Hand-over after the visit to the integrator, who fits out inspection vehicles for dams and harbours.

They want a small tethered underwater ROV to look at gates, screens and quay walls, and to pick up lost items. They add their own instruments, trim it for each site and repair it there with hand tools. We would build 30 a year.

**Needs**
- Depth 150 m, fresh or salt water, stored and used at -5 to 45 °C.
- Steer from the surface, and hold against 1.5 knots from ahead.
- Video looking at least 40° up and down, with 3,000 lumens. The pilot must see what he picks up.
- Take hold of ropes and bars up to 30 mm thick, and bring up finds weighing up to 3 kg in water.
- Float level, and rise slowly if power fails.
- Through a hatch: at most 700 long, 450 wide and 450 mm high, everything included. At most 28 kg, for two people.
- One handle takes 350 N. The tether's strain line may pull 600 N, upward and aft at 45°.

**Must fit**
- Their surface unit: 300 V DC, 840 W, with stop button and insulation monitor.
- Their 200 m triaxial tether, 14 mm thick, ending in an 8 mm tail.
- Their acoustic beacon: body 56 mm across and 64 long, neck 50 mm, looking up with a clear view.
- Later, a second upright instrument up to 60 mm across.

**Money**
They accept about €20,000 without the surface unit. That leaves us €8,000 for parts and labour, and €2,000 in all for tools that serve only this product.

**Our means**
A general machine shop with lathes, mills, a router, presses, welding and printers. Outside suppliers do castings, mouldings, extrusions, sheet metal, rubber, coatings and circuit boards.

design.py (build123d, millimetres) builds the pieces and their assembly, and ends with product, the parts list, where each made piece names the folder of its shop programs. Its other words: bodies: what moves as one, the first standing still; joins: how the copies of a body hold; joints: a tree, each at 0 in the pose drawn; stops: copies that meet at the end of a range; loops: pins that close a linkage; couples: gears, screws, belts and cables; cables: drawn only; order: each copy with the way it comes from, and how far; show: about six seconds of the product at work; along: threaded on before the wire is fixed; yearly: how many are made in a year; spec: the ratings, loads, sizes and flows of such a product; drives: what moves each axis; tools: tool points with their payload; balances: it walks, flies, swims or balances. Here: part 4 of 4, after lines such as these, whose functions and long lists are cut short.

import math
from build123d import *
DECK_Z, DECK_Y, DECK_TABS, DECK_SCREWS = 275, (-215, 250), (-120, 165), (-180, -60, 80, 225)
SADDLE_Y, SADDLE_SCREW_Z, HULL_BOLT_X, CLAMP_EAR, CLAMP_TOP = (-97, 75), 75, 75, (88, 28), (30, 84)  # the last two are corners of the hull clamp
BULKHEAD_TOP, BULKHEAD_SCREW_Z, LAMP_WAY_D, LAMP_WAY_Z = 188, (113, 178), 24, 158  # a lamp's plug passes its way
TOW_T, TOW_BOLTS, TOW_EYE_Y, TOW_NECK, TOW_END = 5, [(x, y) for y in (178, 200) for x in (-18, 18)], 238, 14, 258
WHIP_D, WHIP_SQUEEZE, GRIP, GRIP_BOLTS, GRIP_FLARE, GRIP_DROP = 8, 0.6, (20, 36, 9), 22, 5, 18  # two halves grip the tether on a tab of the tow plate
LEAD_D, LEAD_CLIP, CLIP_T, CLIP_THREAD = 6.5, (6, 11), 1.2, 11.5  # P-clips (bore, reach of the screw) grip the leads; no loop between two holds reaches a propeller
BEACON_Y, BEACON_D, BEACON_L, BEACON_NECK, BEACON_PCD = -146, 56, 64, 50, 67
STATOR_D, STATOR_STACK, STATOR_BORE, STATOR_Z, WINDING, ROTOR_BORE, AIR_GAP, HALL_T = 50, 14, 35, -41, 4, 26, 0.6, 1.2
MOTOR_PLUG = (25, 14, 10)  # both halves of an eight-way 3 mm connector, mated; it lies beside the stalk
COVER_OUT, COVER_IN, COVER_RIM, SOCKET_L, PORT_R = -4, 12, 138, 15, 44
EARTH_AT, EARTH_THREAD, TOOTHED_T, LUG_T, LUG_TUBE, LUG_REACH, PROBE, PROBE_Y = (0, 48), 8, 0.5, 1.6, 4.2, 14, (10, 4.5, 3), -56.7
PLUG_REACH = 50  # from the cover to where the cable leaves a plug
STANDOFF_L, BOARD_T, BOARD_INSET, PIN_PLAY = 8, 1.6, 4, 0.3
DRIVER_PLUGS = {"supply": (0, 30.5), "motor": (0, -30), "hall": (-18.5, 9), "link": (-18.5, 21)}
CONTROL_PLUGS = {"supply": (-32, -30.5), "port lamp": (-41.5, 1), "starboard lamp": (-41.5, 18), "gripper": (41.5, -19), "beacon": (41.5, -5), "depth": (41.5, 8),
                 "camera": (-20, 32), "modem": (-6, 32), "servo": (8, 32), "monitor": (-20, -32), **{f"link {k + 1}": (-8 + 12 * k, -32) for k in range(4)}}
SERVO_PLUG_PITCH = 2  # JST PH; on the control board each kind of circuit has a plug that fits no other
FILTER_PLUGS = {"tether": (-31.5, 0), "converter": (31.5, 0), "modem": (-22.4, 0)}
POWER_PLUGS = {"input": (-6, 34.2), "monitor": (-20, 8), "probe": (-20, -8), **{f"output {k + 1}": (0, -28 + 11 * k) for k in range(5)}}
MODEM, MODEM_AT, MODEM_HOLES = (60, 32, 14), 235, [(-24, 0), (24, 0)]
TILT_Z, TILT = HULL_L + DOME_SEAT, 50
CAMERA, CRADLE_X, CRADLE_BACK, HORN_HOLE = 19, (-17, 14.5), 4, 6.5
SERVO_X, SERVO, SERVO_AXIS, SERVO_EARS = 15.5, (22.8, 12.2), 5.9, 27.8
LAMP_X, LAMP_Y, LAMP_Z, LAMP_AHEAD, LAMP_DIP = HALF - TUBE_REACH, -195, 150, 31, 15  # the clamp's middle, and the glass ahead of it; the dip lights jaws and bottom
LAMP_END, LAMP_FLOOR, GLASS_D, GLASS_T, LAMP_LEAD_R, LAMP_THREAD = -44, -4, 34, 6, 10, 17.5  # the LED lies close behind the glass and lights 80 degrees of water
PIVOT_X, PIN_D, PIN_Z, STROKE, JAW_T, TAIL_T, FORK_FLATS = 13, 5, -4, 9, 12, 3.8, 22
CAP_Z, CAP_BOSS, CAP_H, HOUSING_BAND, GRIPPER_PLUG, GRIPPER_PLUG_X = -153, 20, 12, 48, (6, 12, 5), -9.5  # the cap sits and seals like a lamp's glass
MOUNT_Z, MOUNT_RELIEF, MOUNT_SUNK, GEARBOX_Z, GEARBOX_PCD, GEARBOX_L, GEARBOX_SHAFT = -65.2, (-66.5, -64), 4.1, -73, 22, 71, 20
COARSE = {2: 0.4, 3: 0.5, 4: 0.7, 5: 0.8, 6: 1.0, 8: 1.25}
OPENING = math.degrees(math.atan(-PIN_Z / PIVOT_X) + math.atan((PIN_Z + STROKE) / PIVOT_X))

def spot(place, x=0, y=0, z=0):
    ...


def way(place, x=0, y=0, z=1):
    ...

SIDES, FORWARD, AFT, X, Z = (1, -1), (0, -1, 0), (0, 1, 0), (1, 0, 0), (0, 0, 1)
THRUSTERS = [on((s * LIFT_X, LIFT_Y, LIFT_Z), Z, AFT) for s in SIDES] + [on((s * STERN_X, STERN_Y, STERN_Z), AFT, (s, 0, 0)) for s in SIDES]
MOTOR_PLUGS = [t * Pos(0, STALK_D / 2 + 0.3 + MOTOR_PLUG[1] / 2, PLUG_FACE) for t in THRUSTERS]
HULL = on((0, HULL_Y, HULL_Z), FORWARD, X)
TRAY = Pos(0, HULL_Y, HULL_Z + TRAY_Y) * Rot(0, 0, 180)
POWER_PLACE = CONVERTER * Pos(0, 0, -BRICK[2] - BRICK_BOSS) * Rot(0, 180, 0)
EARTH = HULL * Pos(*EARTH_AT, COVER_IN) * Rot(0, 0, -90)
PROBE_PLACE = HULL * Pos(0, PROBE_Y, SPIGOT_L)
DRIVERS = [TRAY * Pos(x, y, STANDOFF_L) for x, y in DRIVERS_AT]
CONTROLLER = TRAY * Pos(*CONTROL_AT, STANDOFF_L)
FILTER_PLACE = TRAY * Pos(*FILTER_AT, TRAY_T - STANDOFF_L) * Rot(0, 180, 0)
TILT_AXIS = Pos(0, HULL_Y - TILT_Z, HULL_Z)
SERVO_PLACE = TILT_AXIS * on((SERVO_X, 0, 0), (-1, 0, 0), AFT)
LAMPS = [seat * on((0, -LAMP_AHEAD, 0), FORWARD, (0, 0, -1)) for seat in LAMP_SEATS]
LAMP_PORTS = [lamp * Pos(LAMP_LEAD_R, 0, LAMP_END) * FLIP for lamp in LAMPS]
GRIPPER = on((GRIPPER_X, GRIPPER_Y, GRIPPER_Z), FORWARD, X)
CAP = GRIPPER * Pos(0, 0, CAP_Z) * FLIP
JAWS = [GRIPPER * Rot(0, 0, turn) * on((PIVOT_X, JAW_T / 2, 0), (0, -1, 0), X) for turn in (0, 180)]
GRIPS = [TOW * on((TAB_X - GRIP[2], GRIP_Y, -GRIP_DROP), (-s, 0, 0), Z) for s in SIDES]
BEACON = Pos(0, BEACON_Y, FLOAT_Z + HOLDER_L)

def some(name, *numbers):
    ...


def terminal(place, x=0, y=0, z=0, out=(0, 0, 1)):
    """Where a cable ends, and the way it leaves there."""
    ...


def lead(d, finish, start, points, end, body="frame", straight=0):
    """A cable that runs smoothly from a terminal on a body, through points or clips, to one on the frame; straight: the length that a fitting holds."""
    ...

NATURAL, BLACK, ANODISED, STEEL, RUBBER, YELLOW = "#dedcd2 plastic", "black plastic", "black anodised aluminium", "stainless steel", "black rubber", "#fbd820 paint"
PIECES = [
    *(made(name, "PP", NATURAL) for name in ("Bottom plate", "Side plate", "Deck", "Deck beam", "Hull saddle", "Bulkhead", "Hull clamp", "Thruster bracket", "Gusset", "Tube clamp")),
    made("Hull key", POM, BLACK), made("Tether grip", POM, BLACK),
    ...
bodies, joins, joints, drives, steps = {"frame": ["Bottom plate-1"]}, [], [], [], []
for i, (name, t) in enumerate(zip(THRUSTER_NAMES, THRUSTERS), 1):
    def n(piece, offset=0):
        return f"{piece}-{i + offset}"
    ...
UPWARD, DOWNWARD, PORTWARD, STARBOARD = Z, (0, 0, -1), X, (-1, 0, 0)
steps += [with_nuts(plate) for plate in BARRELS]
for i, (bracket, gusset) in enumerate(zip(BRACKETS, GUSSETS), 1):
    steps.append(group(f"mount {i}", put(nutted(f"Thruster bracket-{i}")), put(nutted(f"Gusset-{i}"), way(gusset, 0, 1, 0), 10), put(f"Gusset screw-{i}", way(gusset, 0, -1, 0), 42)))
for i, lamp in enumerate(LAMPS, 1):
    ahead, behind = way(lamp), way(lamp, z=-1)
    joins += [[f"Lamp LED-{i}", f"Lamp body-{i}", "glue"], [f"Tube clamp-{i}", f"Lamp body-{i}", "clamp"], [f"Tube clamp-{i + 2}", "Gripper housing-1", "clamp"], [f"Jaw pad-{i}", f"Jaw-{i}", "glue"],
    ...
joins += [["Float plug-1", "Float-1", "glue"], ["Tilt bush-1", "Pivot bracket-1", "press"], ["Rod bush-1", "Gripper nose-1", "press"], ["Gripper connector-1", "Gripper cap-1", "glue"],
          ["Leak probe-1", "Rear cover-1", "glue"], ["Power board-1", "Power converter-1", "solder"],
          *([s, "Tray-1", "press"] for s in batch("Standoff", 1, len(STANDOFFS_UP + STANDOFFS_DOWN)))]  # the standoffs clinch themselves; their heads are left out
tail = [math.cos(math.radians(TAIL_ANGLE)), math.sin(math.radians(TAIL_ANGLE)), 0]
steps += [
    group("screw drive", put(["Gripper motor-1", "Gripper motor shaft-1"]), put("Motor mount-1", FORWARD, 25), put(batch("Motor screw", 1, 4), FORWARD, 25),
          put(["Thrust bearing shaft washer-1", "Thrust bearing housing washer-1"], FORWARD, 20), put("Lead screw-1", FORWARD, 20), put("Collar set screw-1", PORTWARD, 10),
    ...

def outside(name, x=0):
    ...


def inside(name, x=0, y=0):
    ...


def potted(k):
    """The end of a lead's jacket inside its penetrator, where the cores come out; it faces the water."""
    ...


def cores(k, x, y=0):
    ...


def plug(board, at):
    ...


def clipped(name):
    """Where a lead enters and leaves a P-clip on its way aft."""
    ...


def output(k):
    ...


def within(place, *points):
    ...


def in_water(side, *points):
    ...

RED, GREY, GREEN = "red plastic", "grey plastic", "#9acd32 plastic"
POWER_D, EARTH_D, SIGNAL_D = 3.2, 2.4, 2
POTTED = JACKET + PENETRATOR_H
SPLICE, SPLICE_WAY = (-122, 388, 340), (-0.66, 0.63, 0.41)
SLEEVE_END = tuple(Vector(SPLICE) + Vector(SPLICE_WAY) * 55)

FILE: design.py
WHIP_HELD = [(spot(GRIPS[0], along), UPWARD) for along in (-GRIP[0] / 2, GRIP[0] / 2)]
LAMP_TAILS = {"port": ([(106, 120, 69)], [(56, 211, 33), (33, 217, 48)]), "starboard": ([(-110, 114, 83), (-68, 128, 53)], [(-31, 206, 33), (-2, 218, 48)])}  # down to the floor, and round to the plug
MOTOR_LEADS = [  # phases and Hall sensors: diameter, colour, place in the penetrator, height on the connector, way round the stalk to it, way round the boss from it, and end on the motor
    (POWER_D, RED, 1.3, 4, [(15.5, -4, -75.5), (8, -13, -71.5), (-11, -15.5, -74.5), (-22.5, 5, -74.5)],
     [(22, 5, -74), (17.5, -13, -71), (2, -21.5, -67), (-17, -13, -66), (-19.5, 9, -66), (-2, 21.5, -66)], ((17, 12), (-0.55, 0.6, -0.6))),
    (SIGNAL_D, GREY, -1.8, 8, [(11.5, -2, -76), (2.5, -8.5, -74.5), (-9, -6, -73), (-20.5, 6, -71.5)],
     [(21, 6, -69), (18.5, -10, -65.5), (2, -21, -63), (-17, -12.5, -62.8), (-18.5, 10, -62.8)], ((3, 20.5), (-0.93, 0, -0.35)))]
CAP_PLUG = [terminal(CAP, GRIPPER_PLUG_X + x, -GRIPPER_PLUG[1] / 2, -GRIPPER_PLUG[2] / 2, FORWARD) for x in (-1, 1)]
HULL_LEADS = [  # diameter, colour, both ends, and the way between them in the hull
    (EARTH_D, GREEN, inside("tether", 3, -2), terminal(EARTH, LUG_REACH, 0, LUG_TUBE / 2, X), [(-11, 40, 54), (-8, 19, 28)]),
    (POWER_D, RUBBER, inside("tether"), plug(FILTER_PLACE, FILTER_PLUGS["tether"]), [(-20, 45, 54), (-35, 35, 105), (-51, 12, 130), (-41, -15, 155), (-33, -21, 177)]),
    (POWER_D, RED, plug(FILTER_PLACE, FILTER_PLUGS["converter"]), terminal(POWER_PLACE, *POWER_PLUGS["input"], BOARD_T + 3, X), [(28, -18, 166), (25, -27, 154), (19, -34, 132)]),
    (SIGNAL_D, RUBBER, plug(FILTER_PLACE, FILTER_PLUGS["modem"]), terminal(TRAY, 12, MODEM_AT, -MODEM[2], DOWNWARD), [(-18, -13, 201), (-15, -19, 216)]),
    (POWER_D, RED, output(5), plug(CONTROLLER, CONTROL_PLUGS["supply"]), [(8, -52, 107), (25, -44, 123), (33, -31, 133), (51, 15, 153), (40, 39, 172)]),
    (SIGNAL_D, GREY, plug(POWER_PLACE, POWER_PLUGS["monitor"]), plug(CONTROLLER, CONTROL_PLUGS["monitor"]), [(-17, -39, 99), (3, -38, 138), (29, -13, 180), (52, 0, 195), (48, 17, 197), (38, 25, 194)]),
    (SIGNAL_D, GREY, terminal(PROBE_PLACE, z=PROBE[2]), plug(POWER_PLACE, POWER_PLUGS["probe"]), [(-4, -52, 41), (-11, -44, 56)]),
    (SIGNAL_D, GREY, terminal(TRAY, -12, MODEM_AT, -MODEM[2], DOWNWARD), plug(CONTROLLER, CONTROL_PLUGS["modem"]), [(28, -18, 239), (50, 8, 244), (37, 34, 248), (17, 29, 247)]),
    (SIGNAL_D, RED, inside("gripper"), plug(CONTROLLER, CONTROL_PLUGS["gripper"]), [(-27, -35, 42), (-46, -26, 97), (-50, -4, 146), (-50, 11, 166), (-44, 27, 189)]),
    (SIGNAL_D, GREY, inside("depth"), plug(CONTROLLER, CONTROL_PLUGS["depth"]), [(-1, 25, 31), (-5, 34, 89), (-24, 35, 174), (-36, 29, 211)]),
    (SIGNAL_D, GREY, inside("beacon"), plug(CONTROLLER, CONTROL_PLUGS["beacon"]), [(8, 40, 46), (-11, 39, 117), (-32, 30, 187)]),
    (POWER_D, RUBBER, inside("port vertical"), plug(DRIVERS[1], DRIVER_PLUGS["motor"]), [(43, -14, 24), (49, 1, 40), (51, 15, 50), (45, 35, 51), (31, 37, 38)]),
    (SIGNAL_D, GREY, inside("port vertical", y=-3), plug(DRIVERS[1], DRIVER_PLUGS["hall"]), [(46, -16, 23), (54, 13, 50), (47, 27, 64)]),
    (POWER_D, RUBBER, inside("port stern"), plug(DRIVERS[3], DRIVER_PLUGS["motor"]), [(37, 24, 28), (28, 41, 66), (25, 42, 91)]),
    (SIGNAL_D, GREY, inside("port stern", y=3), plug(DRIVERS[3], DRIVER_PLUGS["hall"]), [(41, 24, 24), (44, 35, 64), (45, 29, 120)]),
    (POWER_D, RED, output(1), plug(DRIVERS[1], DRIVER_PLUGS["supply"]), [(10, -50, 59), (30, -41, 68), (42, -13, 71), (51, 12, 74), (42, 34, 77), (29, 35, 88)]),
    (POWER_D, RED, output(3), plug(DRIVERS[3], DRIVER_PLUGS["supply"]), [(9, -51, 86), (27, -37, 104), (43, -9, 124), (51, 11, 137), (42, 32, 149), (29, 35, 164)]),
    (SIGNAL_D, GREY, plug(DRIVERS[1], DRIVER_PLUGS["link"]), plug(CONTROLLER, CONTROL_PLUGS["link 2"]), [(32, 30, 110), (3, 32, 168)]),
    (SIGNAL_D, GREY, plug(DRIVERS[3], DRIVER_PLUGS["link"]), plug(CONTROLLER, CONTROL_PLUGS["link 1"]), [(28, 29, 175), (18, 28, 180)]),
    (SIGNAL_D, RED, inside("lamps", 1.5), plug(CONTROLLER, CONTROL_PLUGS["port lamp"]), [(36, -30, 51), (49, -10, 115), (52, 11, 163), (47, 23, 189), (45, 28, 201)]),
    (POWER_D, RUBBER, inside("starboard vertical"), plug(DRIVERS[0], DRIVER_PLUGS["motor"]), [(-46, -10, 31), (-50, 2, 40), (-49, 22, 52), (-41, 40, 50), (-28, 39, 39)]),
    (SIGNAL_D, GREY, inside("starboard vertical", y=-3), plug(DRIVERS[0], DRIVER_PLUGS["hall"]), [(-47, -15, 25), (-52, 2, 44), (-47, 20, 56), (-25, 28, 65)]),
    (POWER_D, RUBBER, inside("starboard stern"), plug(DRIVERS[2], DRIVER_PLUGS["motor"]), [(-39, 22, 26), (-32, 38, 69), (-29, 44, 92)]),
    (SIGNAL_D, GREY, inside("starboard stern", y=3), plug(DRIVERS[2], DRIVER_PLUGS["hall"]), [(-38, 27, 27), (-32, 44, 62), (-13, 34, 127)]),
    (POWER_D, RED, output(2), plug(DRIVERS[0], DRIVER_PLUGS["supply"]), [(-10, -50, 70), (-30, -41, 79), (-40, -18, 77), (-52, 12, 74), (-44, 37, 73), (-30, 38, 87)]),
    (POWER_D, RED, output(4), plug(DRIVERS[2], DRIVER_PLUGS["supply"]), [(-10, -52, 99), (-30, -34, 115), (-47, -10, 131), (-53, 1, 139), (-46, 34, 149), (-29, 35, 164)]),
    (SIGNAL_D, GREY, plug(DRIVERS[0], DRIVER_PLUGS["link"]), plug(CONTROLLER, CONTROL_PLUGS["link 3"]), [(-6, 28, 116), (-10, 29, 167)]),
    (SIGNAL_D, GREY, plug(DRIVERS[2], DRIVER_PLUGS["link"]), plug(CONTROLLER, CONTROL_PLUGS["link 4"]), [(-9, 25, 165), (-25, 24, 182)]),
    (SIGNAL_D, RED, inside("lamps", -1.5), plug(CONTROLLER, CONTROL_PLUGS["starboard lamp"]), [(35, -33, 52), (47, -15, 111), (51, 4, 159), (49, 20, 196), (45, 28, 217)])]
cables = [
    lead(14, "#f0661e rubber", ((-264, 523, 430), [-v for v in SPLICE_WAY]), [], (SLEEVE_END, SPLICE_WAY)),  # floating tether
    lead(24, "#f0661e rubber", (SLEEVE_END, [-v for v in SPLICE_WAY]), [], (SPLICE, SPLICE_WAY)),  # the sleeve over its splice
    lead(WHIP_D, RUBBER, outside("tether"), [(-20, 215, 148), *WHIP_HELD, (-28, 248, 305), (6, 284, 336), (22, 338, 326), (-22, 370, 313), (-76, 364, 317)],
         (SPLICE, [-v for v in SPLICE_WAY])),  # its whip; the loop stays slack wherever the rope leads
    lead(7, "#b9c93a fabric", ((0, TOW_EYE_Y + 16, DECK_Z + 18), AFT), [(-10, 315, 312), (-55, 358, 322)], (SPLICE, [-v for v in SPLICE_WAY])),  # a rope that takes the pull; its knots are left out
    lead(LEAD_D, RUBBER, terminal(BEACON, z=-BEACON_L - 14, out=DOWNWARD), [(0, -137, 233), *clipped("beacon bulkhead"), *clipped("beacon clamp"), (0, 204, 187), (9, 219, 157)], outside("beacon")),
    lead(LEAD_D, RUBBER, potted(4), [(-91, 81, 45), *clipped("gripper floor"), (-58, 207, 30), (-31, 218, 47)], outside("gripper"), straight=POTTED),
    *(lead(1.1, colour, cores(4, y), within(CAP, (3, 4, y - 6), (2, 12, y - 4), (-6, 11.5, y - 2.5)), terminal(CAP, GRIPPER_PLUG_X, GRIPPER_PLUG[1] / 2, y - 2.5, AFT)) for colour, y in ((RED, 1), (BLACK, -1))),
    *(lead(1.1, colour, end, within(CAP, (-3, -r, -3), (r, -3, -3), (8, r - 3, -3)), terminal(CAP, 7 - r, r - 3, CAP_Z - GEARBOX_Z + GEARBOX_L, (0.8, 0, 0.6)))
      for colour, end, r in zip((RED, BLACK), CAP_PLUG, (13, 11))),  # their loop is the slack for the cap
    *(lead(d, colour, start, within(HULL, *points), end) for d, colour, start, end, points in HULL_LEADS),
    lead(SIGNAL_D, GREY, terminal(TILT_AXIS, y=CAMERA / 2, out=AFT), within(HULL, (1, 10, 286), (4, 33, 276), (15, 41, 257)), plug(CONTROLLER, CONTROL_PLUGS["camera"]), "camera"),  # its bow is the slack for the tilt
    *(lead(1.1, colour, terminal(SERVO_PLACE, SERVO[0] - SERVO_AXIS, 0, x - 26, X), within(HULL, (34 - x, 18, 277), (4 - x, 35, 258)), terminal(CONTROLLER * Pos(x, 0), *CONTROL_PLUGS["servo"], BOARD_T))
      for colour, x in ((RED, -SERVO_PLUG_PITCH), ("orange plastic", 0), (BLACK, SERVO_PLUG_PITCH)))]
for k, (side, name) in enumerate(zip(SIDES, ("port", "starboard"))):
    vertical, stern, lamp = f"{name} vertical", f"{name} stern", f"{name} lamp"
    down, turn = LAMP_TAILS[name]
    cables += [
        lead(LEAD_D, RUBBER, potted(k), [*in_water(side, (98, 70, 64)), *clipped(f"{vertical} floor"), *in_water(side, (83, 199, 36), (57, 220, 66))], outside(vertical), straight=POTTED),
        lead(LEAD_D, RUBBER, potted(k + 2), [*in_water(side, (138, 22, 164), (159, 40, 123)), *clipped(f"{stern} saddle"), *in_water(side, (142, 121, 66)), *clipped(f"{stern} floor"),
                                             *in_water(side, (106, 197, 40), (85, 204, 65), (52, 217, 103))], outside(stern), straight=POTTED),
        lead(LEAD_D, RUBBER, terminal(LAMP_PORTS[k], z=PLUG_REACH), [*in_water(side, (LAMP_X, SADDLE_Y[0], LAMP_WAY_Z)), *clipped(f"{lamp} saddle"), *down, *clipped(f"{lamp} floor"), *turn],
             outside("lamps", 3.5 * side)),
        *(lead(1.1, colour, terminal(LAMP_PORTS[k], 0, -y, -SOCKET_L, DOWNWARD), [spot(LAMPS[k], LAMP_LEAD_R + 0.6, y, LAMP_FLOOR - below) for below in (8, 1.5)], terminal(LAMPS[k], 6.75, 1.5 * y, LAMP_FLOOR + 0.7, X))
          for colour, y in ((RED, 1), (BLACK, -1)))]
for k, (t, connector) in enumerate(zip(THRUSTERS, MOTOR_PLUGS)):
    end, hall = MOTOR_PLUG[0] / 2, STATOR_Z - STATOR_STACK - WINDING - HALL_T
    for d, colour, core, high, inward, onward, (at, leaving) in MOTOR_LEADS:  # most of a turn of slack lets the connector be mated outside the cup
        cables += [lead(d, colour, cores(k, 0, core), within(t, *inward), terminal(connector, -end, 0, high, STARBOARD)),
                   lead(d, colour, terminal(connector, end, 0, high, X), within(t, *onward), terminal(t, *at, hall, leaving))]

LEAD = COARSE[8]
product = {
    "name": "Underwater inspection ROV",
    "yearly": 30,
    "pieces": {name: piece for entry in PIECES for name, piece in entry.items()},
    "bodies": {**bodies,
               "camera": ["Camera cradle-1", "Camera-1", *some("Camera screw", 1, 2), "Tilt servo output-1", "Tilt servo horn-1", *some("Horn screw", 1, 2), "Tilt pivot screw-1"],
               "lead screw": ["Lead screw-1", "Gripper motor shaft-1", "Collar set screw-1", *some("Thrust bearing shaft washer", 1, 2)],
               "push rod": ["Push rod-1", "Jaw pin-3", "Jaw pin clip-3"], "port jaw": ["Jaw-1", "Jaw pad-1"], "starboard jaw": ["Jaw-2", "Jaw pad-2"]},
    "joins": joins,
    "joints": [*joints,
               {"name": "camera tilt", "type": "hinge", "on": "frame", "moves": "camera", "at": spot(TILT_AXIS), "axis": [-1, 0, 0], "range": [-TILT, TILT]},
               {"name": "grip", "type": "slide", "on": "frame", "moves": "push rod", "at": spot(GRIPPER, z=PIN_Z), "axis": list(FORWARD), "range": [0, STROKE]},
               {"name": "grip screw", "type": "hinge", "on": "frame", "moves": "lead screw", "at": spot(GRIPPER, z=MOUNT_Z), "axis": list(FORWARD)},
               *({"name": name, "type": "hinge", "on": "frame", "moves": name, "at": spot(jaw), "axis": way(jaw, z=-1), "range": [0, round(OPENING + 0.5)]} for name, jaw in zip(("port jaw", "starboard jaw"), JAWS))],
    "stops": [{"joint": "grip", "at": STROKE, "between": ["Push rod-1", "Gripper nose-1"]}],
    "couples": [{"follows": "grip screw", "drive": "grip", "ratio": -360 / LEAD, "between": ["Lead screw-1", "Push rod-1"]}],
    "loops": [{"between": [name, "push rod"], "type": "slot", "at": spot(GRIPPER, z=PIN_Z), "axis": list(Z), "along": way(jaw, *tail)} for name, jaw in zip(("port jaw", "starboard jaw"), JAWS)],
    "drives": [*drives,
               {"joint": "camera tilt", "by": ["Tilt servo case-1", "Tilt servo output-1"], "rated": 0.06, "peak": 0.18, "speed": 60},
               # A ball bearing takes the thrust each way: 70 N at the pads at the rating and 100 N at the peak; opening needs 190 N of rod against water and seals at 150 m
               {"joint": "grip", "by": ["Gripper motor-1", "Gripper motor shaft-1"], "rated": 600, "peak": 900, "speed": LEAD}],
    "tools": [{"on": "Jaw-1", "at": spot(GRIPPER, z=64), "payload_kg": 3}],
    "balances": True,
    "cables": cables,
    "order": steps,  # plugs and penetrators go in apart from their leads, on which they are moulded and potted
    "show": [{"light": True, "seconds": 0.4},
             {"move": {"port vertical thruster": -1080, "starboard vertical thruster": 1080, "camera tilt": -TILT}, "seconds": 1.5, "steady": True},
             {"move": {"port stern thruster": -1080, "starboard stern thruster": 1080, "camera tilt": TILT, "grip": STROKE}, "seconds": 2, "steady": True},
             {"move": {"port stern thruster": -1800, "starboard stern thruster": 360, "camera tilt": -15}, "seconds": 1, "steady": True},
             {"move": {"port vertical thruster": 0, "starboard vertical thruster": 0, "camera tilt": 0, "grip": 0}, "seconds": 1.5, "steady": True}],
    "spec": {"grams": 24400, "depth_m": 150, "volts": 300, "watts": 840, "ip": 68, "use": "outdoor, wet", "celsius": [-5, 45],
             "loads": [{"on": "Handle-1", "newtons": 350, "way": [0, 0, 1]}, {"on": "Eye bolt-1", "newtons": 600, "way": [0, 0.7, 0.7]}]},
}
